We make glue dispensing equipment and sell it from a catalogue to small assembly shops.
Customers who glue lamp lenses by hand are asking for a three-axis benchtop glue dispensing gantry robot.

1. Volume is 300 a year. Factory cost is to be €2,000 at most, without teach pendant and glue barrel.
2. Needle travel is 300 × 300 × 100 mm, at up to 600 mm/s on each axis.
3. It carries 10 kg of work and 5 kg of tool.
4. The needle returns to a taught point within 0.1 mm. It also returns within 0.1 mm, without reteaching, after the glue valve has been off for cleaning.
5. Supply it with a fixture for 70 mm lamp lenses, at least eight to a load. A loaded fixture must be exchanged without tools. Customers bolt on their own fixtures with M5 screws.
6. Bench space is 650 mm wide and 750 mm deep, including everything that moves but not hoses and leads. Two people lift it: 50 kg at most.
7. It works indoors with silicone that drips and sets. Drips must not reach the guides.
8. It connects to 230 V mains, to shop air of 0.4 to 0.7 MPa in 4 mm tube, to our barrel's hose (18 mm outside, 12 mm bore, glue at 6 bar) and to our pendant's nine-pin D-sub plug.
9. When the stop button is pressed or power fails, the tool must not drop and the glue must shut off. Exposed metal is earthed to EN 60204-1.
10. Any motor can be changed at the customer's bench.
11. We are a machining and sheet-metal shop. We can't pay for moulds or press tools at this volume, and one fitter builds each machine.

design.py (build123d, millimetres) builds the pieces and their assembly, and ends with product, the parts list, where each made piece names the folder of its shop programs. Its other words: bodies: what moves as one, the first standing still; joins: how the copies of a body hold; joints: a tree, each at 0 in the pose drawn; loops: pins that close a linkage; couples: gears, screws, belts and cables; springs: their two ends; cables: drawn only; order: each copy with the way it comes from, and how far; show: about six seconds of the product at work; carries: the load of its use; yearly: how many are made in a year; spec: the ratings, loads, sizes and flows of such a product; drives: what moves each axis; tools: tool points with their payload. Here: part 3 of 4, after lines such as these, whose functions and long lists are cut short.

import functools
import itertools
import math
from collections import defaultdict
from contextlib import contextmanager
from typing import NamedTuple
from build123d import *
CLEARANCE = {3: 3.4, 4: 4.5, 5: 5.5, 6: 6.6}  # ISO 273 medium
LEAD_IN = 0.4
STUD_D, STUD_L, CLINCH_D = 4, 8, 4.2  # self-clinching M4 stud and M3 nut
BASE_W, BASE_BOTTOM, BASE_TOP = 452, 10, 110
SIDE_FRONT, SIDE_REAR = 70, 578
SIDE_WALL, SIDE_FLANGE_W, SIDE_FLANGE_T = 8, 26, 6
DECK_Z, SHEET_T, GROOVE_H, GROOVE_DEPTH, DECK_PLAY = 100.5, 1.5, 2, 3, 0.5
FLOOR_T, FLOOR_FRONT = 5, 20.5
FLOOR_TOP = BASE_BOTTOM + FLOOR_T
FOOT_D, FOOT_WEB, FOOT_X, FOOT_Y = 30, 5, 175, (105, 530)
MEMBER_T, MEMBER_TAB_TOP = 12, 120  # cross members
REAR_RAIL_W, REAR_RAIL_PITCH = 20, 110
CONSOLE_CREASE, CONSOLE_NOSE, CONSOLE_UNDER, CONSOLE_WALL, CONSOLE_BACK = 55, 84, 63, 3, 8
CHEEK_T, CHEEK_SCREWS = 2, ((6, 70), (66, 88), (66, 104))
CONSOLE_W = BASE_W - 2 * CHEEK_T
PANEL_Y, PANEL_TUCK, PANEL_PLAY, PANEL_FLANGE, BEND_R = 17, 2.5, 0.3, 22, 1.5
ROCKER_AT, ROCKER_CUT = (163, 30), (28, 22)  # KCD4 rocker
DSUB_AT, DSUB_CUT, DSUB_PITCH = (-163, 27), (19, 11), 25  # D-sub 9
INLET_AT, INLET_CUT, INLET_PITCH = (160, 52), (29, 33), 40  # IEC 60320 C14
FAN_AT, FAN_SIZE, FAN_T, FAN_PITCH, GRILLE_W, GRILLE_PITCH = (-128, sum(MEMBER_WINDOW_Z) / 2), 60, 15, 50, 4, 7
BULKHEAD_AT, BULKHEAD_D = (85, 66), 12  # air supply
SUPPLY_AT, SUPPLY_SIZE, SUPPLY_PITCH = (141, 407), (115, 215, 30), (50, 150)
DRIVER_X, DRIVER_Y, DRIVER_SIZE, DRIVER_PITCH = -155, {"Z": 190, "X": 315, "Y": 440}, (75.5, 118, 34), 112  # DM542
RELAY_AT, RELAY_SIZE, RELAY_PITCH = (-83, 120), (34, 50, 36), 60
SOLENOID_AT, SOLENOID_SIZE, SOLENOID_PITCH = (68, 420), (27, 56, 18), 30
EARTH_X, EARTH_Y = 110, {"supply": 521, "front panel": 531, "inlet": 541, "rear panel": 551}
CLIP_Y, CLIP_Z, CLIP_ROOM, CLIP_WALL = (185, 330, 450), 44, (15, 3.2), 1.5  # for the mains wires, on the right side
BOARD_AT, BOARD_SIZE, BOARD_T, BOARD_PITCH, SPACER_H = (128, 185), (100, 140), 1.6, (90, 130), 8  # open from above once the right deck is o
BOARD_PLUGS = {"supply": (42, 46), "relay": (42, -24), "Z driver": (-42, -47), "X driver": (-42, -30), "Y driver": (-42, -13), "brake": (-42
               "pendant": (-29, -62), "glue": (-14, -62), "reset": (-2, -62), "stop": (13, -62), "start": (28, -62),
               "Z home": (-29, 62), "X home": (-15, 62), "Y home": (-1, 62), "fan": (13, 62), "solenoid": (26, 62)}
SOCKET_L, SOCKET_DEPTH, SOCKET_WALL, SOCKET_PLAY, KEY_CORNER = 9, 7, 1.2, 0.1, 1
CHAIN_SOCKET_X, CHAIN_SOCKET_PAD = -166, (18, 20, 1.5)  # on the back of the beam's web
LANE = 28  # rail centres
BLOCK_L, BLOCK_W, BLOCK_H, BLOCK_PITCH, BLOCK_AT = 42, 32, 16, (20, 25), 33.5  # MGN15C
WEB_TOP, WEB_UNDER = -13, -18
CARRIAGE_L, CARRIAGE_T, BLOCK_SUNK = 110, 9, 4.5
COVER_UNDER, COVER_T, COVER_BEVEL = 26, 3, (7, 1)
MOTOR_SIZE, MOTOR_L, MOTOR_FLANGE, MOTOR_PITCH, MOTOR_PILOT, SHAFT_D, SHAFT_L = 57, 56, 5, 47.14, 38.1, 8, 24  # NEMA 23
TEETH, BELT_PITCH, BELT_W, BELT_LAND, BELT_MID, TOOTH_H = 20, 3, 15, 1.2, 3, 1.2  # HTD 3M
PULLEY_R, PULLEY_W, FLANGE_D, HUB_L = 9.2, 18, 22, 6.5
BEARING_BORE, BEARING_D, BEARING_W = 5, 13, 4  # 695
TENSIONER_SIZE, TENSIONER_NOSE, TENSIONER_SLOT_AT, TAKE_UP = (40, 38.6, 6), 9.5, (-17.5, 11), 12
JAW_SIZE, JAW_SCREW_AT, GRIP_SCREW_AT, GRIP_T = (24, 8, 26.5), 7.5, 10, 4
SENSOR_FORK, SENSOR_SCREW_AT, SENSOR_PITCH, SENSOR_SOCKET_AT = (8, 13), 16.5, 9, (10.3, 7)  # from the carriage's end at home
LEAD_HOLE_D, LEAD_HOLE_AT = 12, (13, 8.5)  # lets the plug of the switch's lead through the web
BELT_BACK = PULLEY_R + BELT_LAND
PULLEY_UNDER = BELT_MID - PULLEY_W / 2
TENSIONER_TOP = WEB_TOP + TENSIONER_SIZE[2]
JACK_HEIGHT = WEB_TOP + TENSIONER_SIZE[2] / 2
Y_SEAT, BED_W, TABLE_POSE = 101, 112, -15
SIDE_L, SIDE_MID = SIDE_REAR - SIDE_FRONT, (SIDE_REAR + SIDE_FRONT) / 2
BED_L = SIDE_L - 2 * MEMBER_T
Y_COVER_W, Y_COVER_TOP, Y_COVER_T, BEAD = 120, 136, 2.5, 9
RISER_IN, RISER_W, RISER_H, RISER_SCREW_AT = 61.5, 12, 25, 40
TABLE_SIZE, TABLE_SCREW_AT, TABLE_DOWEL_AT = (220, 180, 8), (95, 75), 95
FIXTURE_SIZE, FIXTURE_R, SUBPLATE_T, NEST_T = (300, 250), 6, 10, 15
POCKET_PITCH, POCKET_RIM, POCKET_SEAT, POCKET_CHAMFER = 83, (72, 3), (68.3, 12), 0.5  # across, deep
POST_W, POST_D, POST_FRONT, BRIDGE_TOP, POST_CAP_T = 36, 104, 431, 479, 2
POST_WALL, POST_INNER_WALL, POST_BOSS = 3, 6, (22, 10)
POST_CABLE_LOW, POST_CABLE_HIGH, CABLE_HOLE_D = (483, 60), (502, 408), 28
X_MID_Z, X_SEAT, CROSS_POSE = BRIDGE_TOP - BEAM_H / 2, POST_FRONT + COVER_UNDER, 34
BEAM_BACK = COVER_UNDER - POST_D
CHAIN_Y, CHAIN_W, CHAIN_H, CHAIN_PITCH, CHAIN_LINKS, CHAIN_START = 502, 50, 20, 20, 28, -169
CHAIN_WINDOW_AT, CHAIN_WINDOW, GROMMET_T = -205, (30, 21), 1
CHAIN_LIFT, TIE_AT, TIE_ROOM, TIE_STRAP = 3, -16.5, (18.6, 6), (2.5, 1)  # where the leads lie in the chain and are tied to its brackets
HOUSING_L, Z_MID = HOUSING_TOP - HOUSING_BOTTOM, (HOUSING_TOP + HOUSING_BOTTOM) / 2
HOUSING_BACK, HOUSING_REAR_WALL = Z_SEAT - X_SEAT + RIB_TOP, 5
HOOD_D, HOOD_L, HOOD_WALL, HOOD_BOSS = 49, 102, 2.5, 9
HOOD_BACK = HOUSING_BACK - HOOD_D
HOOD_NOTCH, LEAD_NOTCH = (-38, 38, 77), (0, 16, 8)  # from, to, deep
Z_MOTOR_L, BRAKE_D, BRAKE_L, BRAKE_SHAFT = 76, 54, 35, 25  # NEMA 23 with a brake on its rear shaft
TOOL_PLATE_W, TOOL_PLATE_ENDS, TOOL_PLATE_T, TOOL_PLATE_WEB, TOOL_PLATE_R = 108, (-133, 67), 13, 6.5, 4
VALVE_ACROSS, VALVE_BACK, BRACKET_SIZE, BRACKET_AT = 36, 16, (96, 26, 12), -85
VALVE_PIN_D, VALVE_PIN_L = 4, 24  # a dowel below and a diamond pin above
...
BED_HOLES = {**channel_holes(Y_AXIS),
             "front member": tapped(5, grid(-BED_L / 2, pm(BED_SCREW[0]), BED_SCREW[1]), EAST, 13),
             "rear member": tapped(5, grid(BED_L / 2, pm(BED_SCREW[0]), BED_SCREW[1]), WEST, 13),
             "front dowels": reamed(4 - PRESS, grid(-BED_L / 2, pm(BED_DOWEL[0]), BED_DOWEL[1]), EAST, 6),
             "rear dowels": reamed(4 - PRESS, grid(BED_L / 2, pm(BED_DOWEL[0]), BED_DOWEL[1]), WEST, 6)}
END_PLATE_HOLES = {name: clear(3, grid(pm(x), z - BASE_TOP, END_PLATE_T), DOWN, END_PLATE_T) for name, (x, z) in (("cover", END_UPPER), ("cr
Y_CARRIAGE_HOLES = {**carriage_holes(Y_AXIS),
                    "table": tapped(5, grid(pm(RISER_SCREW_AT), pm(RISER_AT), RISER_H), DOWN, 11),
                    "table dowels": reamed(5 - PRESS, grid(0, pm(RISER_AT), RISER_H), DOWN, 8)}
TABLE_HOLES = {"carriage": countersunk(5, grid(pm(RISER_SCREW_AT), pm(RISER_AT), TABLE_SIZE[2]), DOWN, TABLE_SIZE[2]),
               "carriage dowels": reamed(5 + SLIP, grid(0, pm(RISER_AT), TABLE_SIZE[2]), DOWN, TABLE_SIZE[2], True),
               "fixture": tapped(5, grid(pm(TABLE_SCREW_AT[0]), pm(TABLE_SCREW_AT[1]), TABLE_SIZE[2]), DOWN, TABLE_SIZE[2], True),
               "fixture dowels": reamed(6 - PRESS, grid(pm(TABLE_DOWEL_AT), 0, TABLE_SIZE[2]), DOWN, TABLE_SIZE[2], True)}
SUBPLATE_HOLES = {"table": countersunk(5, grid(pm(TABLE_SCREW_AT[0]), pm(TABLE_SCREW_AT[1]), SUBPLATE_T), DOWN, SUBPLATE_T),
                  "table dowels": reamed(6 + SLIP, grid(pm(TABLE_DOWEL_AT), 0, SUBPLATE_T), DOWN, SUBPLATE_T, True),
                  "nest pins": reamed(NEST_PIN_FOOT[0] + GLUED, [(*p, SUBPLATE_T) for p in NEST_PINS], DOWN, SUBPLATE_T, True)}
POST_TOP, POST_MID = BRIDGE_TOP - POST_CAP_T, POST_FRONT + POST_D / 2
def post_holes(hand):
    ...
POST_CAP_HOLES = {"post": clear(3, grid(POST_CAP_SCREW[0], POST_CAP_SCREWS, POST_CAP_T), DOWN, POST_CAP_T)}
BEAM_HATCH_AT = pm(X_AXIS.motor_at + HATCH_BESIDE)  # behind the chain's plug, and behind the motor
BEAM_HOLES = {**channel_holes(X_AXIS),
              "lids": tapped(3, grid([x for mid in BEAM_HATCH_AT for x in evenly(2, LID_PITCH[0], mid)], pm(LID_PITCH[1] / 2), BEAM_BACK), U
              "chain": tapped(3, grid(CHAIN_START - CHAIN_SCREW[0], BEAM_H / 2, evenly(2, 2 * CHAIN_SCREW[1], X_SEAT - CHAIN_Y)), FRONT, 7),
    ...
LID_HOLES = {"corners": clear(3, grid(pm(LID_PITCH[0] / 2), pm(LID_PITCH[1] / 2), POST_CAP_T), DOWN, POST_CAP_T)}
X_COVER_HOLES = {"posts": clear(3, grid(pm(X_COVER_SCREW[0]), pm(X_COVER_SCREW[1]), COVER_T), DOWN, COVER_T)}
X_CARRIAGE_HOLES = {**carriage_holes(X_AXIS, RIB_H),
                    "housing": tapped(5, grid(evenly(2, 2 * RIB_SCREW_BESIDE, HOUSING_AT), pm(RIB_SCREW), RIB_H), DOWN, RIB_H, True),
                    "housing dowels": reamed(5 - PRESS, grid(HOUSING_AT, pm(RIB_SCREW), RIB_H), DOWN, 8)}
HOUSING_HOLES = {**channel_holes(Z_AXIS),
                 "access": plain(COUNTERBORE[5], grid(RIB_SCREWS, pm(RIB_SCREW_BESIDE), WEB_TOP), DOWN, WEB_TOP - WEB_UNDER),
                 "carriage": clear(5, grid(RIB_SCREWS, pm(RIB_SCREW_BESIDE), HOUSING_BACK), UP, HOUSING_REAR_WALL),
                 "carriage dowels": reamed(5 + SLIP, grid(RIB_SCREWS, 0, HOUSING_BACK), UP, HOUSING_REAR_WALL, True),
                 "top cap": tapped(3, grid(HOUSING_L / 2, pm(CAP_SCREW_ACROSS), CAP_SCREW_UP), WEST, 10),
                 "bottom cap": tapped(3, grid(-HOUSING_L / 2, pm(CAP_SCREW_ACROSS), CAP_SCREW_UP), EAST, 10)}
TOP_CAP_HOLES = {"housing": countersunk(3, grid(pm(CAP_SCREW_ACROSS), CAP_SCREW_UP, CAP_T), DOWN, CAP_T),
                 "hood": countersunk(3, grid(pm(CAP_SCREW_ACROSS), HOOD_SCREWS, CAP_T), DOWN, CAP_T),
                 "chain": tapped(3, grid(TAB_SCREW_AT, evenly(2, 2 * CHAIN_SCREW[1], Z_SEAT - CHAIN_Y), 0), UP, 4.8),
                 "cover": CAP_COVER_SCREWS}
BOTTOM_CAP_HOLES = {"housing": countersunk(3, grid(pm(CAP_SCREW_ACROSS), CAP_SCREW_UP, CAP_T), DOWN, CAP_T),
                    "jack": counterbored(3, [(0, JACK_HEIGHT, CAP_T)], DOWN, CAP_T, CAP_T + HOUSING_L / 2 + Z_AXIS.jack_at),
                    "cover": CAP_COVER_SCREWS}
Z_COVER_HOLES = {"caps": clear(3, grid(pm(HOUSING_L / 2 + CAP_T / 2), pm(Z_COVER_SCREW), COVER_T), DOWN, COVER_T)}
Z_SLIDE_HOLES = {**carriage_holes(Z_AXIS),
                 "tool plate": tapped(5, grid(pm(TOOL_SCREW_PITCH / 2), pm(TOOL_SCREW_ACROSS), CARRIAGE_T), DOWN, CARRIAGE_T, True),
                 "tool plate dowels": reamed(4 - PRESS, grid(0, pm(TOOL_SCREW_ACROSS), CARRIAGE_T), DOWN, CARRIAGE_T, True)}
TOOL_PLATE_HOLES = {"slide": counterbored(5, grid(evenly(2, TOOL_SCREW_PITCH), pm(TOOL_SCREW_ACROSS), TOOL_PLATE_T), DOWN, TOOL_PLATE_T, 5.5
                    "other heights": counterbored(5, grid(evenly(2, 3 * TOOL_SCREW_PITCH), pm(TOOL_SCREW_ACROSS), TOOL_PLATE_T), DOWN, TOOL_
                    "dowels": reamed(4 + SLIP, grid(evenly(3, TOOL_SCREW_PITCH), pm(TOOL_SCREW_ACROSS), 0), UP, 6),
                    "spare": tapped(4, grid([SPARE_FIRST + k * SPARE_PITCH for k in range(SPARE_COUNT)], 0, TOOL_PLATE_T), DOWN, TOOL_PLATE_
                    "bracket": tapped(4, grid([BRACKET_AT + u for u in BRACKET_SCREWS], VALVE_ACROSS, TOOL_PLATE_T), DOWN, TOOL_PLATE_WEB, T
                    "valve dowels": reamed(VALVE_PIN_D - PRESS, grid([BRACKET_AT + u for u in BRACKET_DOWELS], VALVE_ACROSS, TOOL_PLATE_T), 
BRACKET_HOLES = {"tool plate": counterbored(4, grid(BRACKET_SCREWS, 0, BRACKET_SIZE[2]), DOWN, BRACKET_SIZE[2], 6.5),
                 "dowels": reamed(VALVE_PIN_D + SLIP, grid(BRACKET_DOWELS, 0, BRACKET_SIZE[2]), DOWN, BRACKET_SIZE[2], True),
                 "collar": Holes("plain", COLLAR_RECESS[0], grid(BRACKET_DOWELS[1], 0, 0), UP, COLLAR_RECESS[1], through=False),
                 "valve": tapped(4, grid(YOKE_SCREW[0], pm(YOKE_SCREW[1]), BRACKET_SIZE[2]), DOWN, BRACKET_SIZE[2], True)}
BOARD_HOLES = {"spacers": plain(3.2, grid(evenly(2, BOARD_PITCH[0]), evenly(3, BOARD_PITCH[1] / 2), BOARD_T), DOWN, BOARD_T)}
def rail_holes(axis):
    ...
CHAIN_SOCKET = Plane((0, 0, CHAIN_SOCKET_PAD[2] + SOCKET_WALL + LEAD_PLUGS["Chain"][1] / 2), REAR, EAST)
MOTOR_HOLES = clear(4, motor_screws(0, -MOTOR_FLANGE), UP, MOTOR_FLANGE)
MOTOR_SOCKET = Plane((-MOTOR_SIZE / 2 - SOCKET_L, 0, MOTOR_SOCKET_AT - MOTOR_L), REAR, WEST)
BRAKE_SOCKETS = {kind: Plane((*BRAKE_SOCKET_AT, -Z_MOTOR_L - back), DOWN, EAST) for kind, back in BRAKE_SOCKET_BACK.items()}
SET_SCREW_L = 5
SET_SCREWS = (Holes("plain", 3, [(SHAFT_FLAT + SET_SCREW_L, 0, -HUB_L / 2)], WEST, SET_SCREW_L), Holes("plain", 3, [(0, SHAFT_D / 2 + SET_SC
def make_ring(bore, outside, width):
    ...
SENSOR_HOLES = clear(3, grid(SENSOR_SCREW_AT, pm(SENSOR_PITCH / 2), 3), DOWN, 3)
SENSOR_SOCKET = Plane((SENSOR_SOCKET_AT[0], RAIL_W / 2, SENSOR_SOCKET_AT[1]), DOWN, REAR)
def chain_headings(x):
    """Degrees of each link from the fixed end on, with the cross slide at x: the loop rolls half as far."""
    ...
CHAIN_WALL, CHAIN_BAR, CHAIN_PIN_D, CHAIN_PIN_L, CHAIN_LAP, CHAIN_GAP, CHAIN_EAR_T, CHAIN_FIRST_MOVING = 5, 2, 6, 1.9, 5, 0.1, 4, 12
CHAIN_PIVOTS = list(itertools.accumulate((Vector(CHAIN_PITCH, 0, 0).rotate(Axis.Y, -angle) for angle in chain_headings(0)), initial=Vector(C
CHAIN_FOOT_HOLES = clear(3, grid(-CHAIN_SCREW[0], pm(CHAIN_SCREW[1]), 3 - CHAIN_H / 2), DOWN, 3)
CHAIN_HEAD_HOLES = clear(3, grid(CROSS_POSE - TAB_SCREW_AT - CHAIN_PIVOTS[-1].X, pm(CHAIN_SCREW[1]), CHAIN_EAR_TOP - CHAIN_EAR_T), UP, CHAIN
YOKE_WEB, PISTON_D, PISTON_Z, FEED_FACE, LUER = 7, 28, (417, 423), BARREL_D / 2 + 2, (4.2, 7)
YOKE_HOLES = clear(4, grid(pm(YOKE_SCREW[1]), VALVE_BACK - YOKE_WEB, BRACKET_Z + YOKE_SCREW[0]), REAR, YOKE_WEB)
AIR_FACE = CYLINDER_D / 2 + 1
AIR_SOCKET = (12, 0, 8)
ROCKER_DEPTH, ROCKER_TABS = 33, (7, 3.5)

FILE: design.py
def make_rocker_switch():
    w, h = ROCKER_CUT
    with BuildPart() as switch:
        block(*pm(w / 2 + 2), *pm(h / 2 + 1.5), 0, 2, 1)
        block(*pm(w / 2 - 0.1), *pm(h / 2 - 0.1), 10 - ROCKER_DEPTH, 0)
        for side in pm(1):  # a spring arm at each end catches behind the panel
            block(*sorted((side * (w / 2 - 1.6), side * w / 2)), *pm(5), -12, 0, mode=Mode.SUBTRACT)
            arm = [(w / 2 - 0.9, -12), (w / 2 - 0.1, -12), (w / 2 + 0.5, -SHEET_T), (w / 2 - 0.1, -SHEET_T), (w / 2 - 0.1, -0.4), (w / 2 - 0.9, -0.4)]
            extrude(sketch_of(handed(arm, side), on=Plane.XZ), 4, both=True)
        for x, y in grid(pm(ROCKER_TABS[0]), pm(ROCKER_TABS[1])):
            block(x - 3.15, x + 3.15, y - 0.4, y + 0.4, -ROCKER_DEPTH, 0)
        block(*pm(w / 2 - 2), *pm(h / 2 - 2), -3, 2, mode=Mode.SUBTRACT)
    return switch.part


def make_rocker():
    w, h = ROCKER_CUT
    with BuildPart() as rocker:
        extrude(sketch_of([(2 - w / 2, -3), (w / 2 - 2, -3), (w / 2 - 3, 9, 0.5), (0, 4, 15), (2 - w / 2, 2.6)], on=Plane.XZ), h / 2 - 2, both=True)
    return rocker.part


def d_shell(grow):
    return [(-7.4 - grow, -4 - grow, 2), (7.4 + grow, -4 - grow, 2), (8.4 + grow, 4 + grow, 2), (-8.4 - grow, 4 + grow, 2)]


JACK_POST_H, DSUB_DEPTH, DSUB_THREADS = 4.5, 12, Holes("plain", 3, grid(pm(DSUB_PITCH / 2), 0, -SHEET_T), DOWN, 4)


def make_dsub_socket():
    """Its flange lies behind the panel."""
    with BuildPart() as socket:
        block(*pm(15.4), *pm(6.3), -SHEET_T - 4, -SHEET_T, 1)
        extrude(sketch_of(d_shell(0), on=Plane.XY.offset(-DSUB_DEPTH)), DSUB_DEPTH + JACK_POST_H)
        drill({"jack posts": DSUB_THREADS})
    return socket.part

def make_jack_post():
    with BuildPart() as stud:
        prism(6, 4.7, (0, 0, 0), UP, JACK_POST_H)
        rod(3, (0, 0, 0), DOWN, 5)
        rod(3, (0, 0, JACK_POST_H), DOWN, 3.5, Mode.SUBTRACT)
    return stud.part


PLUG_L, BOOT_L, THUMB_L = 26, 9, 31
THUMB_HOLES = Holes("plain", 3.2, grid(pm(DSUB_PITCH / 2), 0, 12), DOWN, 12)


def make_pendant_plug():
    """The teach pendant's moulded D-sub plug, from the top of the jack posts outward."""
    with BuildPart() as plug:
        block(*pm(16.5), *pm(7.5), 0, 12, 2.5)
        extrude(sketch_of(both_sides([(9, 0), (9, PLUG_L, 3)]), on=Plane.XZ), 7.5, both=True)
        extrude(sketch_of(d_shell(0.5)), -JACK_POST_H + 0.5)
        extrude(sketch_of(d_shell(0)), -JACK_POST_H, mode=Mode.SUBTRACT)
        turned([(0, PLUG_L), *(p for z in range(PLUG_L, PLUG_L + BOOT_L, 3) for p in ((6, z), (6, z + 2), (5, z + 2), (5, z + 3))), (0, PLUG_L + BOOT_L)])
        drill({"thumb screws": THUMB_HOLES})
    return plug.part


def make_thumb_screw():
    with BuildPart() as screw:
        turned([(0, -15), (1.5, -15), (1.5, 0), (2.6, 0), (2.6, 8), (3.3, 10), (3.3, THUMB_L - 12, 1.5), (0, THUMB_L - 12)])
    return screw.part


INLET_DEPTH, INLET_PINS = 45, ((-7, -4), (7, -4), (0, 8))
INLET_HOLES = clear(3, grid(pm(INLET_PITCH / 2), 0, 3), DOWN, 3)


def make_mains_inlet():
    w, h = INLET_CUT
    with BuildPart() as inlet:
        block(*pm(INLET_PITCH / 2 + 5), *pm(h / 2 + 2), 0, 3, 6)
        block(*pm(w / 2 - 0.2), *pm(h / 2 - 0.2), 8 - INLET_DEPTH, 0, 2)
        extrude(sketch_of(both_sides([(12.2, -4), (12.2, 7), (7, 12.5)]), on=Plane.XY.offset(3)), -16, mode=Mode.SUBTRACT)
        block(*pm(11), -14, -7, 3, 4, 1)  # fuse drawer
        for x, y in ((-7, 2), (7, 2), (0, 6)):
            block(x - 1, x + 1, y - 2, y + 2, -13, 0)
        for x, y in INLET_PINS:
            block(x - 3.15, x + 3.15, y - 0.4, y + 0.4, -INLET_DEPTH, -20)
        drill({"panel": INLET_HOLES})
    return inlet.part


FAN_HOLES = clear(4, grid(pm(FAN_PITCH / 2), pm(FAN_PITCH / 2), FAN_T), DOWN, FAN_T)


def make_fan():
    with BuildPart() as fan:
        block(*pm(FAN_SIZE / 2), *pm(FAN_SIZE / 2), 0, FAN_T, 4)
        rod(FAN_SIZE - 3, (0, 0, 0), UP, FAN_T, Mode.SUBTRACT)
        rod(26, (0, 0, 0), UP, FAN_T - 1)
        for size in ((FAN_SIZE - 1, 3), (3, FAN_SIZE - 1)):
            extrude(sketch_of(centred(size)), 2)
        with Locations((0, 0, FAN_T / 2 + 1)):
            with PolarLocations(19, 7):
                Box(15, 12, 1, rotation=(40, 0, 0))
        drill({"panel": FAN_HOLES})
    return fan.part


BULKHEAD_L = 18


def make_bulkhead():
    with BuildPart() as fitting:
        prism(6, 14, (0, 0, 0), UP, 4)
        rod(10, (0, 0, 0), UP, 8)
        rod(BULKHEAD_D, (0, 0, 0), DOWN, BULKHEAD_L)
        rod(4, (0, 0, 8), DOWN, BULKHEAD_L + 8, Mode.SUBTRACT)
    return fitting.part


SOLENOID_PORTS, SOLENOID_PORT_Z, SOLENOID_COIL = (-9, 0, 9), 28, 34
SOLENOID_HOLES = clear(3, grid(0, pm(SOLENOID_PITCH / 2), SOLENOID_SIZE[2]), DOWN, SOLENOID_SIZE[2])


def make_solenoid_valve():
    w, length, h = SOLENOID_SIZE
    with BuildPart() as valve:
        block(*pm(w / 2), *pm(length / 2), 0, h, 1)
        block(*pm(9), -length / 2 - SOLENOID_COIL, -length / 2, 1, h + 4, 1)
        for x in SOLENOID_PORTS:
            rod(8.5, (x, 0, h), UP, SOLENOID_PORT_Z - h)
            rod(4, (x, 0, h), UP, SOLENOID_PORT_Z - h, Mode.SUBTRACT)
        drill({"floor": SOLENOID_HOLES})
    return valve.part


SUPPLY_THREADS = Holes("plain", 4, grid(pm(SUPPLY_PITCH[0] / 2), pm(SUPPLY_PITCH[1] / 2), 0), UP, 5)
SUPPLY_TERMINALS, TERMINAL_Z = evenly(9, 9.5, 7), 13.5


def make_power_supply():
    w, length, h = SUPPLY_SIZE
    with BuildPart() as supply:
        block(*pm(w / 2), *pm(length / 2), 0, h, 1)
        block(*pm(w / 2 - 2), -length / 2, 16 - length / 2, 8, h, mode=Mode.SUBTRACT)
        block(SUPPLY_TERMINALS[0] - 5.5, SUPPLY_TERMINALS[-1] + 5.5, -length / 2, 16 - length / 2, 8, 22)
        for x in SUPPLY_TERMINALS:
            block(x - 4, x + 4, -length / 2, 12 - length / 2, 17, 22, mode=Mode.SUBTRACT)
        for r in (14, 20, 26):
            with Locations((20, 60, h - 1)):
                add(make_ring(2 * r, 2 * r + 6, 1), mode=Mode.SUBTRACT)
        drill({"floor": SUPPLY_THREADS})
    return supply.part


DRIVER_HOLES = clear(4, grid(0, pm(DRIVER_PITCH / 2), 3), DOWN, 3)
DRIVER_PLUG_X, DRIVER_PLUG_Z, DRIVER_PORTS = DRIVER_SIZE[0] / 2 + 12, 14, {"signal": -28, "power": 14, "motor": 32}


def make_stepper_driver():
    w, length, h = DRIVER_SIZE
    with BuildPart() as driver:
        block(*pm(w / 2), *pm(length / 2), 0, 3, 2)
        block(*pm(w / 2), *pm(length / 2 - 9), 0, h, 2)
        for x in evenly(6, 9):
            block(x - 2.5, x + 2.5, *pm(length / 2), h - 6, h, mode=Mode.SUBTRACT)
        for y in pm(26):
            block(0, DRIVER_PLUG_X, y - 16, y + 16, DRIVER_PLUG_Z - 6, DRIVER_PLUG_Z + 7)
        drill({"floor": DRIVER_HOLES})
        for side in pm(1):  # both holes run out as slots
            block(*pm(CLEARANCE[4] / 2), *sorted((side * DRIVER_PITCH / 2, side * length / 2)), 0, 3, mode=Mode.SUBTRACT)
    return driver.part


RELAY_HOLES = clear(4, grid(0, pm(RELAY_PITCH / 2), 2), DOWN, 2)
RELAY_TAB_Z, RELAY_TABS = RELAY_SIZE[2] + 8, (8, 17)  # rows: coil, contacts in, contacts out


def make_stop_relay():
    w, length, h = RELAY_SIZE
    with BuildPart() as relay:
        block(*pm(w / 2), *pm(length / 2), 0, h, 2)
        block(*pm(8), *pm(RELAY_PITCH / 2 + 5), 0, 2, 3)
        for x, y in grid(pm(RELAY_TABS[0]), evenly(3, RELAY_TABS[1])):
            block(x - 3.15, x + 3.15, y - 0.4, y + 0.4, 0, RELAY_TAB_Z)
        drill({"floor": RELAY_HOLES})
    return relay.part


LUG_L, LUG_T, WASHER_T = 16, 0.8, 0.9
LUG_MOUTH = (LUG_L, 0, 2.6)


def make_toothed_washer():
    with BuildPart() as washer:
        with BuildSketch():
            Circle(4)
            Circle(2.15, mode=Mode.SUBTRACT)
            with PolarLocations(4, 11):
                Rectangle(1.8, 0.6, mode=Mode.SUBTRACT)
        extrude(amount=WASHER_T)
    return washer.part


def make_nut():
    with BuildPart() as nut:
        prism(6, 7, (0, 0, 0), UP, 3.2)
        rod(4, (0, 0, 0), UP, 3.2, Mode.SUBTRACT)
    return nut.part


def make_lock_nut():
    with BuildPart() as nut:
        prism(6, 7, (0, 0, 0), UP, 3.2)
        turned([(0, 3.2), (3.3, 3.2), (2.8, 5), (0, 5)])
        rod(4, (0, 0, 0), UP, 5, Mode.SUBTRACT)
    return nut.part


def make_clinch_nut():
    with BuildPart() as nut:
        turned([(1.5, -0.9), (CLINCH_D / 2, -0.9), (CLINCH_D / 2, 0), (3.15, 0), (3.15, 1.5), (1.5, 1.5)])
    return nut.part


def make_earth_stud():
    """Its head lies flush. Studs and clinch nuts go into the bare sheet before it is painted, though the order lists them later"""
    with BuildPart() as stud:
        turned([(0, 0), (STUD_D / 2, 0), (STUD_D / 2, STUD_L - LEAD_IN), (STUD_D / 2 - LEAD_IN, STUD_L), (0, STUD_L)])
    return stud.part


def make_earth_lug():
    with BuildPart() as lug:
        rod(9, (0, 0, 0), UP, LUG_T)
        block(0, LUG_L, *pm(2.5), 0, LUG_T)
        rod(5, LUG_MOUTH, WEST, LUG_L - 7)
        rod(4.3, (0, 0, 0), UP, LUG_T, Mode.SUBTRACT)
    return lug.part


def make_board_spacer():
    with BuildPart() as spacer:
        prism(6, 5, (0, 0, 0), UP, SPACER_H)
        rod(3, (0, 0, 0), DOWN, FLOOR_T)
        rod(3, (0, 0, SPACER_H), DOWN, 6, Mode.SUBTRACT)
    return spacer.part


# ================================================================ where each copy goes, in the order of assembly
# Screws and studs on the slides, motors, pulleys and rails go in with medium thread locker.
places, bodies, joins, order, lugs, sockets = defaultdict(list), defaultdict(list), [], [], {}, {}
benches = [order]


def heading(frame, way):
    return [round(c, 5) for c in (Location((0, 0, 0), frame.orientation) * Pos(way)).position]


def spot(frame, point):
    return [round(c, 3) for c in (frame * Pos(point)).position]


def copy_of(piece, place, body="frame"):
    places[piece].append(place)
    bodies[body].append(f"{piece}-{len(places[piece])}")
    return bodies[body][-1]


def put(copies, way=UP, travel=60, **how):
    step = {"put": copies, **(how if {"path", "in_place"} & set(how) else {"from": list(way), "travel": travel, **how})}
    benches[-1].append(step if benches[-1] else {"put": copies})
    return copies


def fit(piece, where, body="frame", way=UP, travel=60, **how):
    """Puts in one copy or several; they come from that way of their own frame."""
    where = where if isinstance(where, list) else [where]
    copies = put([copy_of(piece, place, body) for place in where], heading(where[0], way), travel, **how)
    return copies if len(copies) > 1 else copies[0]


@contextmanager
def built_aside(name, way=UP, travel=100, **how):
    benches.append([])
    yield
    steps = benches.pop()
    order.append({"group": name, "steps": steps})
    put([f"@{name}"], way, travel, **how)


def mouths(frame, holes, lift=0):
    """A place at each hole, its z axis pointing out."""
    return [frame * Plane(Vector(p) + Vector(holes.into) * (holes.sunk - lift), z_dir=-Vector(holes.into)).location for p in holes.at]


def screws(style, d, length, frame, holes, body="frame", lift=0):
    return fit(f"{style} screw M{d}x{length}", mouths(frame, holes, lift), body, travel=length + holes.sunk + 3)


def bonding_screws(style, length, frame, holes, lift=0):
    """M4 screws on toothed washers, which lock them and bite through the finish."""
    fit("Toothed washer", mouths(frame, holes, lift), travel=10)
    screws(style, 4, length, frame, holes, lift=lift + WASHER_T)


def bonding_bolts(d, length, frame, holes, lift=0):
    """Cap screws on serrated washers, which bite through the finish and are narrow enough for a counterbore or a post's access hole."""
    fit(f"Serrated washer M{d}", mouths(frame, holes, lift), travel=55)
    fit(f"Cap screw M{d}x{length}", mouths(frame, holes, lift + WASHER_T), travel=55)


def dowels(d, length, frame, holes, host, sunk, body="frame"):
    for pin in fit(f"Dowel {d}x{length}", mouths(frame, holes, -sunk), body, travel=length + 3):
        joins.append([pin, host, "press"])


def plug_in(lead, kind, host, mouth, body="frame", way=None):
    """Pushes a lead's plug into its socket, and notes where that is. It reaches the mouth from that way, if not in line."""
    sockets[lead], out = mouth, SOCKET_DEPTH + 2
    how = {"path": [[out * c for c in heading(mouth, UP)], [70 * c for c in way]]} if way else {"travel": out}
    joins.append([fit(f"{kind} plug", mouth, body, **how), host, "snap"])


def lid(at, length):
    fit("Motor lid", at := at * Rot(180, 0, 0), travel=10)
    screws("Button", 3, length, at, LID_HOLES["corners"])


def channel(axis, piece):
    """The channel with its rails, blocks, motor and idler."""
    frame, fixed, rotor, idler = axis.frame, axis.fixed, f"{axis.name} rotor", f"{axis.name} idler"
    holes, made = channel_holes(axis), {"channel": piece}
    for lane in axis.lanes:
        at = frame * Pos(axis.middle, lane, 0)
        fit("Z rail" if axis is Z_AXIS else "Rail", at, fixed, travel=30)
        screws("Cap", 3, 12, at, rail_holes(axis), fixed)
        for along in pm(BLOCK_AT):
            fit("Guide block", frame * Pos(axis.pose + along, lane, 0), axis.moving, EAST, axis.rail_length)
    at = frame * Pos(axis.motor_at, 0, WEB_UNDER)
    unit, length = (("Z motor", "Z motor rotor", "Z brake"), Z_MOTOR_L + BRAKE_L) if axis is Z_AXIS else (("Motor", "Motor rotor"), MOTOR_L)
    with built_aside(f"{axis.name} motor", heading(frame, DOWN), 100):
        made["motor"] = put([copy_of(name, at, rotor if name.endswith("rotor") else fixed) for name in unit])
        made["pulley"] = fit("Drive pulley", wheel := frame * Pos(axis.motor_at, 0, PULLEY_UNDER), rotor, travel=30)
        for hole in SET_SCREWS:
            screws("Set", 3, SET_SCREW_L, wheel, hole, rotor)
    fit("Cap screw M4x12", mouths(at, MOTOR_HOLES), fixed, travel=length + 15)
    if axis is not Z_AXIS:
        plug_in(f"{axis.name} motor", "Motor", made["motor"][0], at * MOTOR_SOCKET.location, fixed, heading(frame, DOWN))
    at = frame * Pos(axis.idler_at, 0, WEB_TOP)
    with built_aside(f"{axis.name} idler", heading(frame, UP), 50):
        slider = fit("Tensioner", at, fixed)
        joins.append([fit("Idler axle", at * Pos(0, 0, TENSIONER_SIZE[2]), fixed, travel=10), slider, "press"])
        wheel = frame * Pos(axis.idler_at, 0, PULLEY_UNDER)
        with built_aside(f"{axis.name} idler pulley", heading(frame, UP), 30):
            made["idler"] = fit("Idler pulley", wheel, idler)
            for up, way in ((0, DOWN), (PULLEY_W - BEARING_W, UP)):
                if up:
                    fit("Bearing spacer", wheel * Pos(0, 0, BEARING_W), fixed, travel=PULLEY_W)
                rings = [copy_of("Bearing outer ring", wheel * Pos(0, 0, up), idler), copy_of("Bearing inner ring", wheel * Pos(0, 0, up), fixed)]
                joins.append([put(rings, heading(frame, way), 8)[0], made["idler"], "press"])
        fit("E-clip", wheel * Pos(0, 0, PULLEY_W), fixed, WEST, 10)
    screws("Button", 4, 12, frame, holes["tensioner"], fixed, TENSIONER_SIZE[2])
    return made


def drive(axis, made, piece, holes):
    """Belt, clamp, carriage with its flag and buffers, and home switch."""
    frame, fixed, moving = axis.frame, axis.fixed, axis.moving
    jaw = frame * Plane((axis.pose, BELT_BACK, JAW_MID), WEST, REAR).location
    with built_aside(f"{axis.name} belt", heading(frame, UP), 50):
        made["belt"] = fit("Z belt" if axis is Z_AXIS else "Belt", frame * Pos(axis.motor_at, 0, BELT_MID), fixed)
        made["jaw"] = fit("Belt jaw", jaw, moving, travel=20)
        made["grip"] = fit("Grip plate", jaw * Pos(0, 0, -BELT_LAND - GRIP_T), moving, REAR, 30)
        screws("Cap", 3, 12, jaw, JAW_HOLES["grip plate"], moving, BELT_LAND + GRIP_T)
    at = frame * Pos(axis.pose, 0, BLOCK_H)
    with built_aside(f"{axis.name} carriage", heading(frame, UP), 50):
        made["carriage"] = fit(piece, at, moving)
        flag = at * Plane((axis.home * CARRIAGE_L / 2, -axis.home * LANE, CARRIAGE_T / 2), (0, -axis.home, 0), (axis.home, 0, 0)).location
        fit("Flag", flag, moving, travel=15)
        screws("Button", 3, 5, flag, FLAG_HOLES["carriage"], moving)
        first, second = (mouths(at, holes[f"{end} buffer"])[0] for end in ("first", "second"))
        if axis.standoff:
            fit(f"{axis.name} buffer spacer", first, moving, travel=10)
        for seat in (first * Pos(0, 0, axis.standoff), second):
            fit("Buffer", seat, moving, travel=10)
    screws("Cap", 3, 8, at, holes["blocks"], moving)
    screws("Cap", 3, 10, at, holes["belt jaw"], moving)
    switch = frame * Pos(axis.middle + axis.home * axis.reach, -axis.home * LANE, 0) * Rot(0, 0, 90 - 90 * axis.home)
    made["switch"] = fit("Home switch", switch, fixed, travel=30)
    screws("Button", 3, 8, switch, SENSOR_HOLES, fixed)
    plug_in(f"{axis.name} home", "Switch", made["switch"], switch * SENSOR_SOCKET.location, fixed, heading(frame, UP))
    return at


def jack(axis, length):
    fit(f"Cap screw M3x{length}", mouths(axis.frame, clear(3, [(axis.jack_at, 0, JACK_HEIGHT)], EAST, 0)), axis.fixed, travel=65)


def floor_unit(piece, xy, size, holes):
    fit(piece, at := Pos(*xy, FLOOR_TOP))
    screws(*size, at, holes)


def earth_lug(name, at):
    """A lug on a toothed washer, which bites into the metal. Gives the place on top of both."""
    fit("Toothed washer", at, travel=10)
    fit("Earth lug", at * Pos(0, 0, WASHER_T), travel=10)
    lugs[name] = spot(at * Pos(0, 0, WASHER_T), LUG_MOUTH)
    return at * Pos(0, 0, WASHER_T + LUG_T)


def earth_to_floor(name):
    """Screws down the far end of an earth wire, from above, once the piece that it comes with is in place."""
    fit("Button screw M4x6", earth_lug(f"floor to {name}", Pos(EARTH_X, EARTH_Y[name], FLOOR_TOP)), travel=BASE_TOP)


def earth_stud(name, sheet, frame, holes):
    at = frame * Plane(holes.at[0], EAST, holes.into).location
    joins.append([fit("Earth stud", at, way=DOWN, travel=10), sheet, "press"])
    fit("Nut M4", earth_lug(name, at * Pos(0, 0, SHEET_T)), travel=10)


parts = {}
FLOOR = Pos(0, SIDE_MID, BASE_BOTTOM)
MEMBERS = [Plane((0, SIDE_MID + side * BED_L / 2, 0), (-side, 0, 0), (0, side, 0)).location for side in pm(1)]
SIDES = {hand: Pos(hand * BASE_W / 2, SIDE_MID, 0) for hand in pm(1)}
POSTS = {hand: Pos(hand * BASE_W / 2, POST_MID, 0) for hand in pm(1)}
PANEL = Pos(0, PANEL_Y, 0)
REAR_PANEL = Plane((0, SIDE_REAR + SHEET_T, 0), EAST, FRONT).location
BOARD = Pos(*BOARD_AT, FLOOR_TOP + SPACER_H)
VALVE = Pos(VALVE_X, VALVE_Y, 0)
CHAIN_BREAK = Plane((CHAIN_SOCKET_X, X_SEAT - WEB_UNDER, POST_CABLE_HIGH[1]), EAST, REAR).location
HOSE = VALVE * Pos(0, -HOSE_AHEAD, HOSE_START)
AIR_ELBOWS = [VALVE * Pos(AIR_FACE, 0, z) * Rot(lean, 0, 0) * Plane((0, 0, 0), UP, EAST).location for z, lean in zip(AIR_Z, (50, 25))]
BUTTONS = [Plane(p, EAST, -Vector(SLOPE_IN)).location for p in BUTTON_AT]
LINKS = [Pos(pivot) * Rot(0, -angle, 0) for pivot, angle in zip(CHAIN_PIVOTS, chain_headings(0))]


def link_body(k):
    return f"link {k + 1}" if k >= CHAIN_FIRST_MOVING else "frame"


def assemble_floor():
    fit("Floor plate", FLOOR)
    feet = [Pos(x, y, BASE_BOTTOM) for x, y in grid(pm(FOOT_X), FOOT_Y)]
    fit("Foot", feet, way=DOWN, travel=15)
    screws("Button", 5, 10, FLOOR, FLOOR_HOLES["feet"], lift=FOOT_WEB)
    fit("Power supply", Pos(*SUPPLY_AT, FLOOR_TOP))
    bonding_screws("Button", 10, FLOOR, FLOOR_HOLES["supply"])
    for y in DRIVER_Y.values():
        floor_unit("Stepper driver", (DRIVER_X, y), ("Button", 4, 8), DRIVER_HOLES)
    floor_unit("Stop relay", RELAY_AT, ("Button", 4, 6), RELAY_HOLES)
    floor_unit("Solenoid valve", SOLENOID_AT, ("Cap", 3, 22), SOLENOID_HOLES)
    earth_to_floor("supply")
    lid(FLOOR * Pos(0, FLOOR_HATCH_AT, 0) * Rot(0, 0, 90), 6)
    fit("Board spacer", mouths(BOARD, BOARD_HOLES["spacers"], -BOARD_T - SPACER_H), travel=10)
    fit("Controller board", BOARD)
    screws("Button", 3, 6, BOARD, BOARD_HOLES["spacers"])


def assemble_y():
    with built_aside("Y axis", UP, 150):
        made = parts["Y"] = channel(Y_AXIS, fit("Y bed", Y_AXIS.frame))
        carriage = drive(Y_AXIS, made, "Y carriage", Y_CARRIAGE_HOLES)
        dowels(5, 14, carriage, Y_CARRIAGE_HOLES["table dowels"], made["carriage"], 8, "table")
        for at, end in zip(MEMBERS, ("front", "rear")):
            dowels(4, 12, Y_AXIS.frame, BED_HOLES[f"{end} dowels"], made["channel"], 6)
            fit("Cross member", at, travel=20)
            bonding_bolts(5, 16, at, MEMBER_HOLES["bed"])
        jack(Y_AXIS, 60)
    bonding_screws("Button", 12, FLOOR, FLOOR_HOLES["cross members"])
    fit("Y cover", Y_AXIS.frame * Pos(0, 0, Y_COVER_TOP - Y_SEAT))
    for member in MEMBERS:
        fit("End plate", at := member * Pos(0, BASE_TOP, MEMBER_T), travel=10)
        for holes in END_PLATE_HOLES.values():
            screws("Button", 3, 8, at, holes)
    return carriage


def assemble_base():
    for hand, piece in ((-1, "Left side"), (1, "Right side")):
        side = fit(piece, SIDES[hand], way=(hand, 0, 0))
        screws("Countersunk", 4, 20, SIDES[hand], side_holes(hand)["cross members"])
        dowels(6, 14, SIDES[hand], side_holes(hand)["post dowels"], side, SIDE_WALL)
    bonding_screws("Button", 12, FLOOR, FLOOR_HOLES["sides"])
    for clip in fit("Wire clip", [Plane((MEMBER_HALF, y, CLIP_Z), UP, WEST).location for y in CLIP_Y], path=[[-8, 0, 0], [0, 0, 20], [-20, 0, 0], [0, 0, 80]]):
        joins.append([clip, "Right side-1", "glue"])
    with built_aside("console", FRONT, 100):
        fit("Console", Location())
        for at, cap in zip(BUTTONS, ("Button cap", "Button cap", None, "Start cap")):
            put([copy_of("Button" if cap else "Stop switch", at), copy_of(cap or "Stop mushroom", at)], heading(at, UP), 40)
            fit("Button nut" if cap else "Stop nut", at * Pos(0, 0, -CONSOLE_WALL), way=DOWN, travel=32)
    bonding_screws("Cap", 20, Location(), CONSOLE_HOLES["cross member"], MEMBER_T)
    with built_aside("front panel", path=[[0, 0, -PANEL_TUCK - 0.5], [0, -70, 0]]):
        panel = fit("Front panel", PANEL)
        at = Plane((ROCKER_AT[0], PANEL_Y, ROCKER_AT[1]), EAST, FRONT).location
        joins.append([put([copy_of("Rocker switch", at), copy_of("Rocker", at)], FRONT, 40)[0], panel, "snap"])
        fit("Pendant socket", socket := Plane((DSUB_AT[0], PANEL_Y, DSUB_AT[1]), EAST, FRONT).location, way=DOWN, travel=12)
        fit("Jack post", mouths(PANEL, PANEL_HOLES["jack posts"]), travel=10)
        earth_stud("front panel", panel, PANEL, PANEL_HOLES["earth"])
    screws("Button", 4, 6, PANEL, PANEL_HOLES["floor"])
    earth_to_floor("front panel")
    for hand, end in ((-1, "left"), (1, "right")):
        fit("Cheek", Plane((hand * (CONSOLE_W + CHEEK_T) / 2 - CHEEK_T / 2, 0, 0), REAR, EAST).location, way=(0, 0, hand), travel=10)
        screws("Button", 3, 8, Location(), CONSOLE_HOLES[f"{end} cheek"], lift=CHEEK_T)
    fit("Pendant plug", at := socket * Pos(0, 0, JACK_POST_H), travel=15)
    fit("Thumb screw", mouths(at, THUMB_HOLES), travel=20)


def close_base():
    """The rear panel goes on and is wired while the base is open from above; the decks come last."""
    with built_aside("rear panel", REAR, 80):
        panel = fit("Rear panel", REAR_PANEL)
        for nut in fit("Clinch nut", [REAR_PANEL * Pos(p) * Pos(0, 0, SHEET_T) for p in REAR_HOLES["inlet"].at], travel=10):
            joins.append([nut, panel, "press"])
        earth_stud("rear panel", panel, REAR_PANEL, REAR_HOLES["earth"])
        fit("Rear rail", [Pos(x, SIDE_REAR - REAR_RAIL_W / 2, BASE_TOP - REAR_RAIL_T / 2) for x in pm(REAR_RAIL_X)], way=FRONT, travel=10)
        screws("Button", 3, 8, REAR_PANEL, REAR_HOLES["rear rail"])
        fit("Fan", at := REAR_PANEL * Pos(*FAN_AT, SHEET_T), travel=10)
        screws("Button", 4, 22, REAR_PANEL, REAR_HOLES["fan"])
        fit("Lock nut M4", mouths(at, FAN_HOLES), travel=10)
        fit("Mains inlet", at := REAR_PANEL * Pos(*INLET_AT, 0) * Rot(0, 180, 0), travel=50)
        screws("Button", 3, 6, at, INLET_HOLES)
        fit("Bulkhead", mouths(REAR_PANEL, REAR_HOLES["bulkhead"]), travel=25)
        fit("Bulkhead nut", mouths(REAR_PANEL, REAR_HOLES["bulkhead"], -SHEET_T), way=DOWN, travel=20)
    screws("Button", 4, 8, REAR_PANEL, REAR_HOLES["sides"])
    for name in ("inlet", "rear panel"):
        earth_to_floor(name)
    for x in pm(DECK_X):
        fit("Deck", at := Pos(x, SIDE_REAR + SHEET_T, DECK_Z), way=REAR, travel=DECK_L + 10)
        bonding_screws("Button", 12, at, DECK_HOLES["cross member"])

def assemble_bridge():
    """The beam is dowelled to the left post and wired on the bench; both slide onto the base's dowels from the left, then the right post from the right."""
    posts, frame = {}, X_AXIS.frame

    def bolt_foot(hand):
        bonding_bolts(6, 14, POSTS[hand], post_holes(hand)["base"]._replace(into=(-hand, 0, 0)), POST_INNER_WALL)

    def bolt_beam(end):
        bonding_bolts(6, 20, frame, BEAM_HOLES[f"{end} post"], POST_INNER_WALL)

    with built_aside("bridge", WEST, 20):
        beam = fit("Beam", frame)
        for end in ("left", "right"):
            dowels(6, 14, frame, BEAM_HOLES[f"{end} dowels"], beam, 8)
        made = parts["X"] = channel(X_AXIS, beam)
        carriage = drive(X_AXIS, made, "X carriage", X_CARRIAGE_HOLES)
        dowels(5, 12, carriage, X_CARRIAGE_HOLES["housing dowels"], made["carriage"], 8, "cross slide")
        joins.append([fit("Beam grommet", Pos(CHAIN_WINDOW_AT, CHAIN_Y, BRIDGE_TOP), travel=10), beam, "snap"])
        joins.append([fit("Chain socket", CHAIN_BREAK, travel=70), beam, "glue"])
        posts[-1] = fit("Left post", POSTS[-1], way=WEST, travel=20)
        bolt_beam("left")
        jack(X_AXIS, 30)
        joins.append([fit("Cable bush", Plane((-POST_INNER_WALL - BASE_W / 2, *POST_CABLE_HIGH), z_dir=WEST).location, path=[[-16, 0, 0], [0, 0, 100]]), posts[-1], "snap"])
    bolt_foot(-1)
    posts[1] = fit("Right post", POSTS[1], way=EAST, travel=20)
    bolt_foot(1)
    bolt_beam("right")
    low = Plane((SIDE_WALL - BASE_W / 2, *POST_CABLE_LOW), z_dir=EAST).location
    joins.append([fit("Long cable bush", low, path=[[17, 0, 0], [0, 0, 8], [25, 0, 0], [0, 0, 70]]), posts[-1], "snap"])
    for hand in pm(1):
        for plug in fit("Hole plug", mouths(POSTS[hand], post_holes(hand)["access"]), travel=8):
            joins.append([plug, posts[hand], "snap"])
        fit("Post cap", at := POSTS[hand] * Pos(0, 0, POST_TOP) * Rot(0, 0, 90 - 90 * hand), travel=10)
        screws("Button", 3, 8, at, POST_CAP_HOLES["post"])
    fit("X cover", at := X_AXIS.frame * Pos(0, 0, COVER_UNDER), travel=20)
    screws("Button", 3, 8, at, X_COVER_HOLES["posts"])


def assemble_z():
    frame, cross, tool = Z_AXIS.frame, "cross slide", "tool slide"
    housing = fit("Z housing", frame, cross, travel=30)
    fit("Cap screw M5x16", mouths(frame, HOUSING_HOLES["access"], HOUSING_BACK + HOUSING_REAR_WALL - WEB_TOP), cross, travel=60)
    made = parts["Z"] = channel(Z_AXIS, housing)
    slide = drive(Z_AXIS, made, "Z slide", Z_SLIDE_HOLES)
    dowels(4, 14, slide, Z_SLIDE_HOLES["tool plate dowels"], made["carriage"], CARRIAGE_T, tool)
    fit("Bottom cap", at := frame * Plane((-HOUSING_L / 2, 0, 0), FRONT, WEST).location, cross, travel=15)
    screws("Countersunk", 3, 16, at, BOTTOM_CAP_HOLES["housing"], cross)
    jack(Z_AXIS, 25)
    with built_aside("hood", REAR, 100):
        fit("Motor hood", frame * Pos(HOUSING_L / 2, 0, 0), cross)
        fit("Hood grommet", frame * Pos(HOUSING_L / 2, sum(HOOD_NOTCH[:2]) / 2, HOOD_BACK + HOOD_WALL), cross, EAST, HOOD_NOTCH[2] + 5)
    foot, head = Pos(CHAIN_PIVOTS[0]), Pos(CHAIN_PIVOTS[-1])
    with built_aside("chain", path=[[0, 0, 3], [0, 200, 0]]):  # from behind, so that its lower run passes under the brake
        fit("Top cap", cap := frame * Plane((HOUSING_L / 2, 0, 0), REAR, EAST).location, cross)
        fit("Chain head", head, cross, DOWN, 20)
        screws("Button", 3, 8, head, CHAIN_HEAD_HOLES, cross)
        links = [copy_of("Chain link", at, link_body(k)) for k, at in enumerate(LINKS)]
        for link in reversed(links):
            put([link], in_place="opened")  # its pins are sprung into the eyes of the one before
        fit("Chain foot", foot, in_place="opened")
    screws("Button", 3, 8, foot, CHAIN_FOOT_HOLES)
    for name in ("housing", "hood"):
        screws("Countersunk", 3, 16, cap, TOP_CAP_HOLES[name], cross)
    for bracket, at, lift, body in (("Chain foot-1", foot, CHAIN_LIFT, "frame"), ("Chain head-1", head, -CHAIN_LIFT, cross)):
        joins.append([fit("Cable tie", at * Pos(TIE_AT, 0, lift), body, in_place="tied"), bracket, "tie"])
    for kind, mouth in BRAKE_SOCKETS.items():
        plug_in(f"Z {kind.lower()}", kind, "Z brake-1", places["Z brake"][0] * mouth.location, cross)
    plug_in("chain", "Chain", "Chain socket-1", CHAIN_BREAK * CHAIN_SOCKET.location, way=REAR)
    for x in BEAM_HATCH_AT:
        lid(X_AXIS.frame * Pos(x, 0, BEAM_BACK), 5)
    fit("Z cover", at := frame * Pos(0, 0, COVER_UNDER), cross, travel=20)
    screws("Button", 3, 8, at, Z_COVER_HOLES["caps"], cross)
    with built_aside("tool plate", FRONT, 20):
        plate = fit("Tool plate", at := slide * Pos(0, 0, CARRIAGE_T), tool)
        # The diamond pin is pressed in to its collar, with its lands square to the line from the dowel; the bracket then shuts the collar in.
        for pin, seat in zip((f"Dowel {VALVE_PIN_D}x{VALVE_PIN_L}", "Diamond pin"), mouths(at, TOOL_PLATE_HOLES["valve dowels"], -TOOL_PLATE_WEB)):
            joins.append([fit(pin, seat, tool, travel=VALVE_PIN_L + 3), plate, "press"])
    screws("Cap", 5, 16, at, TOOL_PLATE_HOLES["slide"], tool)
    fit("Valve bracket", at := at * Pos(BRACKET_AT, VALVE_ACROSS, TOOL_PLATE_T), tool, travel=20)
    screws("Cap", 4, 12, at, BRACKET_HOLES["tool plate"], tool)


def assemble_valve():
    tool = "tool slide"
    with built_aside("valve", FRONT, 60):
        put([copy_of("Valve body", VALVE, tool), copy_of("Valve stem", VALVE, "stem"), copy_of("Valve spring", VALVE * Pos(0, 0, SPRING_SEAT_Z), tool)])
        fit("Hose elbow", VALVE * Pos(0, -FEED_FACE, FEED_Z), tool, FRONT, 15)
        fit("Air elbow", AIR_ELBOWS, tool, travel=10)
        fit("Tip", VALVE * Pos(0, 0, ADAPTER_UNDER), tool, DOWN, 16)
    screws("Cap", 4, 16, VALVE, YOKE_HOLES, tool)
    with built_aside("hose", UP, 40):
        joins.append([fit("Glue hose", HOSE, tool), "Hose elbow-1", "press"])
        joins.append([fit("Hose clamp", HOSE * Pos(0, 0, CLAMP_Z - HOSE_START), tool, DOWN, 25), "Glue hose-1", "clamp"])


def assemble_table(carriage):
    table = fit("Table", at := carriage * Pos(0, 0, RISER_H), "table", travel=20)
    screws("Countersunk", 5, 16, at, TABLE_HOLES["carriage"], "table")
    dowels(6, 14, at, TABLE_HOLES["fixture dowels"], table, TABLE_SIZE[2], "table")
    base = fit("Fixture base", at := at * Pos(0, 0, TABLE_SIZE[2]), "table", travel=20)
    screws("Countersunk", 5, 16, at, SUBPLATE_HOLES["table"], "table")
    for pin in fit("Nest pin", mouths(at, SUBPLATE_HOLES["nest pins"]), "table", travel=15):
        joins.append([pin, base, "glue"])
    joins.append([nest := fit("Nest", at := at * Pos(0, 0, SUBPLATE_T), "table", travel=20), base, "rests"])
    joins.append([fit("Lens", at * Pos(0, 0, NEST_T - POCKET_SEAT[1]), "table", travel=20), nest, "rests"])


assemble_floor()
y_carriage = assemble_y()
assemble_base()
assemble_bridge()
assemble_z()
close_base()
assemble_table(y_carriage)
assemble_valve()

# ================================================================ cables and air lines
BEND_IN_DIAMETERS, WIRE_D, THIN_WIRE_D, MOTOR_CABLE_D, SIGNAL_D, SENSOR_D, TUBE_D = 3.6, 2.6, 2, 5.5, 4.5, 3, 4
BROWN, BLUE, EARTH, RED, BLACK, LIGHT = (f"{colour} plastic" for colour in ("#7a4a22", "#2a58c8", "#9cc030", "#d02020", "black", "#e4e5ea"))
RISER_X, CHAIN_LANES = -BASE_W / 2 - 28, {"home": -7.5, "brake": -7.5, "motor": -3, "open": 2.2, "shut": 6.5}
CHAIN_STACK = {"home": -SENSOR_D / 2, "brake": SENSOR_D / 2}  # these two share a lane, one on the other
BREAK_PINS, BREAK_TURN_X, BREAK_RETURN_Z = {"brake": 5.5, "home": 2, "motor": -4}, -132, 452  # each lead's height in the chain's plug; where they turn back toward the grommet
TURN_BACK_X, BEHIND_BRAKE = 20, (60, 20, 558)  # the air lines turn back under the chain's head; x, y behind their lane, z
SERVICE_LOOP = (("cross slide", (102, 478, 549), (0.45, -0.9, 0)), ("tool slide", (166, 312, 586), (0, -1, 0)))


def laid(start, end, legs, *stops):
    """The corners of a lead whose legs run along the axes named; the last leg on each axis reaches the end, the others the next stop."""
    corners, legs, stops = [list(start)], legs.split(), list(stops)
    for n, leg in enumerate(legs):
        corners.append([here if axis not in leg else stops.pop(0) if axis in "".join(legs[n + 1:]) else there for axis, here, there in zip("xyz", corners[-1], end)])
    return corners


def bent(d, corners, body="frame"):
    """Points and headings along the corners, each corner rounded."""
    corners, r = [Vector(*p) for p in corners], BEND_IN_DIAMETERS * d
    ways = [(b - a).normalized() for a, b in zip(corners, corners[1:])]
    points = [(corners[0], ways[0])]
    for corner, before, after in zip(corners[1:], ways, ways[1:]):
        half = math.radians(before.get_angle(after)) / 2
        points += [(corner - before * r * math.tan(half), before), (corner + (after - before).normalized() * r * (1 / math.cos(half) - 1), (before + after).normalized()),
                   (corner + after * r * math.tan(half), after)]
    return [[body, [round(c, 2) for c in point], [round(c, 4) for c in way]] for point, way in (*points, (corners[-1], ways[-1]))]


def cable(d, finish, *route):
    return {"d": d, "finish": finish, "through": bent(d, laid(*route))}


def supply_terminal(k):
    """0 to 2 plus, 3 to 5 minus, then earth, neutral and live."""
    return SUPPLY_AT[0] + SUPPLY_TERMINALS[k], SUPPLY_AT[1] - SUPPLY_SIZE[1] / 2, FLOOR_TOP + TERMINAL_Z


def board_plug(name, along=0):
    return spot(BOARD, (BOARD_PLUGS[name][0], BOARD_PLUGS[name][1] + along, BOARD_T))


def driver_port(axis, port, along=0):
    """From the signal plug on, a DM542's six power ways are GND, +V, A+, A-, B+, B-."""
    return DRIVER_X + DRIVER_PLUG_X, DRIVER_Y[axis] + DRIVER_PORTS[port] + along, FLOOR_TOP + DRIVER_PLUG_Z


def relay_tab(x, row):
    return RELAY_AT[0] + x, RELAY_AT[1] + row * RELAY_TABS[1], FLOOR_TOP + RELAY_TAB_Z


def rocker_tab(side, row):
    """Each row is one pole, along the way the rocker tips: live above, neutral below; in at the right, out at the left"""
    return ROCKER_AT[0] + side * ROCKER_TABS[0], PANEL_Y + ROCKER_DEPTH, ROCKER_AT[1] + row * ROCKER_TABS[1]


def solenoid_port(k):
    return spot(places["Solenoid valve"][0], (SOLENOID_PORTS[k], 0, SOLENOID_PORT_Z))


def plug_back(lead, across=0):
    return spot(sockets[lead], (across, 0, SOCKET_DEPTH))


def switch_lead(axis):
    """From the switch's plug across the trough, and down into the web."""
    along = [axis.middle + axis.home * (axis.reach + u) for u in (SENSOR_SOCKET_AT[0], SENSOR_SCREW_AT)]
    return [plug_back(f"{axis.name} home"), *(spot(axis.frame, (u, axis.home * LEAD_HOLE_AT[1], w)) for u, w in zip(along, (SENSOR_SOCKET_AT[1], TENSIONER_TOP)))]


def up_the_post(start, legs, *stops, lane, x=RISER_X, spread=0):
    """From the base through the left side, up the post and into the beam; the lane counts from the middle of both holes."""
    foot = (x, POST_CABLE_LOW[0] + lane, POST_CABLE_LOW[1] - spread)
    return [*laid(start, foot, legs, *stops), (x, POST_CABLE_HIGH[0] + lane, POST_CABLE_HIGH[1] + spread)]


def sheathed(d, *runs):
    """A lead along several runs of corners, each of which starts where the last one ends."""
    return {"d": d, "finish": LIGHT, "through": bent(d, [runs[0][0], *(corner for run in runs for corner in run[1:])])}


def through_the_chain(name, d, feed, route, beyond=()):
    """Up through the beam's window, along every link, and on from the chain's head."""
    lane, stack = CHAIN_LANES[name], CHAIN_STACK.get(name, 0)
    entry, leaving = (spot(at, (x, lane, CHAIN_LIFT + stack)) for at, x in ((LINKS[CHAIN_FIRST_MOVING], -CHAIN_PITCH / 2), (LINKS[-1], 1.5 * CHAIN_PITCH)))
    links = [[link_body(k), spot(at, (CHAIN_PITCH / 2, lane, CHAIN_LIFT + stack)), heading(at, EAST)] for k, at in enumerate(LINKS) if k >= CHAIN_FIRST_MOVING]
    return {"d": d, "finish": LIGHT, "through": [*bent(d, feed + laid(feed[-1], entry, "x z x", CHAIN_WINDOW_AT - stack)[1:]), *links, *bent(d, [*laid(leaving, *route), *beyond], "cross slide")]}


def z_leads(name, d, in_base, *on_slide):
    """Two leads: one from the base to the chain's socket, and one that flexes, from its plug to the cross slide."""
    lane, stack, pin = CHAIN_LANES[name], CHAIN_STACK.get(name, 0), -BREAK_PINS[name]
    feed = up_the_post(*in_base, lane=lane, x=RISER_X - stack, spread=BREAK_PINS[name])
    turn = laid(plug_back("chain", pin), (BREAK_TURN_X + pin, CHAIN_Y + lane, BREAK_RETURN_Z - stack), "x yz")
    return [sheathed(d, feed, laid(feed[-1], spot(sockets["chain"], (pin, 0, -SOCKET_L)), "x xy x", -218, -188)), through_the_chain(name, d, turn, *on_slide)]


def pilot_tube(name, port, elbow, side):
    """From the solenoid valve through post and chain, round the brake and the motor hood in a loop that takes up the Z stroke, and down the underside of the glue hose."""
    lane, shift = CHAIN_LANES[name], side * (TUBE_D + 0.5) / 2
    feed = up_the_post(solenoid_port(port), "z y x y x", 452 + shift, -58 + shift, lane=lane)
    tube = through_the_chain(name, TUBE_D, feed, ((BEHIND_BRAKE[0], CHAIN_Y + lane + BEHIND_BRAKE[1], BEHIND_BRAKE[2] + shift), "x yz x", TURN_BACK_X))
    loop = [[body, [x + shift, y + shift * way[0], z], list(way)] for body, (x, y, z), way in SERVICE_LOOP]
    under = [HOSE * Pos(HOSE_R, -shift, HOSE_BEND_Z - HOSE_START) * Rot(0, angle, 0) * Pos((HOSE_D + TUBE_D) / 2 - HOSE_R, 0, 0) for angle in (HOSE_SWEEP - 3, 57, 46, 35)]
    return {**tube, "through": [*tube["through"], *loop, *(["tool slide", spot(at, (0, 0, 0)), heading(at, DOWN)] for at in under), ["tool slide", spot(elbow, AIR_SOCKET), heading(elbow, WEST)]]}


def mains():
    """Live, neutral and the front panel's earth lie side by side in the clips on the right side."""
    live, neutral, earth = (spot(places["Mains inlet"][0], (*pin, -INLET_DEPTH)) for pin in INLET_PINS)
    wall, lane = MEMBER_HALF - CLIP_WALL - CLIP_ROOM[1] / 2, evenly(5, WIRE_D + 0.2, CLIP_Z)
    return [cable(WIRE_D, BROWN, live, rocker_tab(1, 1), "y xz y xz y", 512, wall, lane[4], 93), cable(WIRE_D, BLUE, neutral, rocker_tab(1, -1), "y xz y xz y", 506, wall, lane[3], 97),
            cable(WIRE_D, BROWN, rocker_tab(-1, 1), supply_terminal(8), "y xz y xz y", 105, wall, lane[1], 284),
            cable(WIRE_D, BLUE, rocker_tab(-1, -1), supply_terminal(7), "y xz y xz y", 109, wall, lane[0], 279), *earthing(earth, wall, lane[2])]


def earthing(inlet, wall, lane):
    """Each wire has a screw of its own in the floor; those of the rear panel lie in a loop, so that it can be laid down."""
    return [cable(WIRE_D, EARTH, inlet, lugs["floor to inlet"], "y x y z x", 480, 140),
            cable(WIRE_D, EARTH, lugs["floor to supply"], supply_terminal(6), "x xz y xz y", 185, 204, 25, 274),
            cable(WIRE_D, EARTH, lugs["front panel"], lugs["floor to front panel"], "x z y x y xz x", 145, lane, 101, wall, 170),
            cable(WIRE_D, EARTH, lugs["rear panel"], lugs["floor to rear panel"], "x y xz yz x", 135, 519, 175, 30)]


def low_voltage():
    (left, right), rise = pm(RELAY_TABS[0]), 288
    wires = [cable(WIRE_D, RED, supply_terminal(k), relay_tab(x, 0), "y z xy z", rise, 81) for k, x in ((1, left), (2, right))]
    for k, (axis, x, height) in enumerate((("Z", left, 70), ("X", right - 1.5, 74), ("Y", right + 1.5, 77))):
        wires += [cable(WIRE_D, RED, relay_tab(x, 1), driver_port(axis, "power", 2.5), "z xy z x", height, -90),
                  cable(WIRE_D, BLACK, supply_terminal(3 + k), driver_port(axis, "power", -2.5), "y z xy z x", rise, height - 3, -84)]
    return [*wires, cable(WIRE_D, RED, supply_terminal(0), board_plug("supply", 2), "y z xy z", rise, 61), cable(WIRE_D, BLACK, supply_terminal(3), board_plug("supply", -2), "y z xy z", rise - 5, 65),
            cable(THIN_WIRE_D, RED, board_plug("relay", 1.2), relay_tab(right, -1), "z xy z", 70), cable(THIN_WIRE_D, BLACK, board_plug("relay", -1.2), relay_tab(left, -1), "z xy z", 74)]
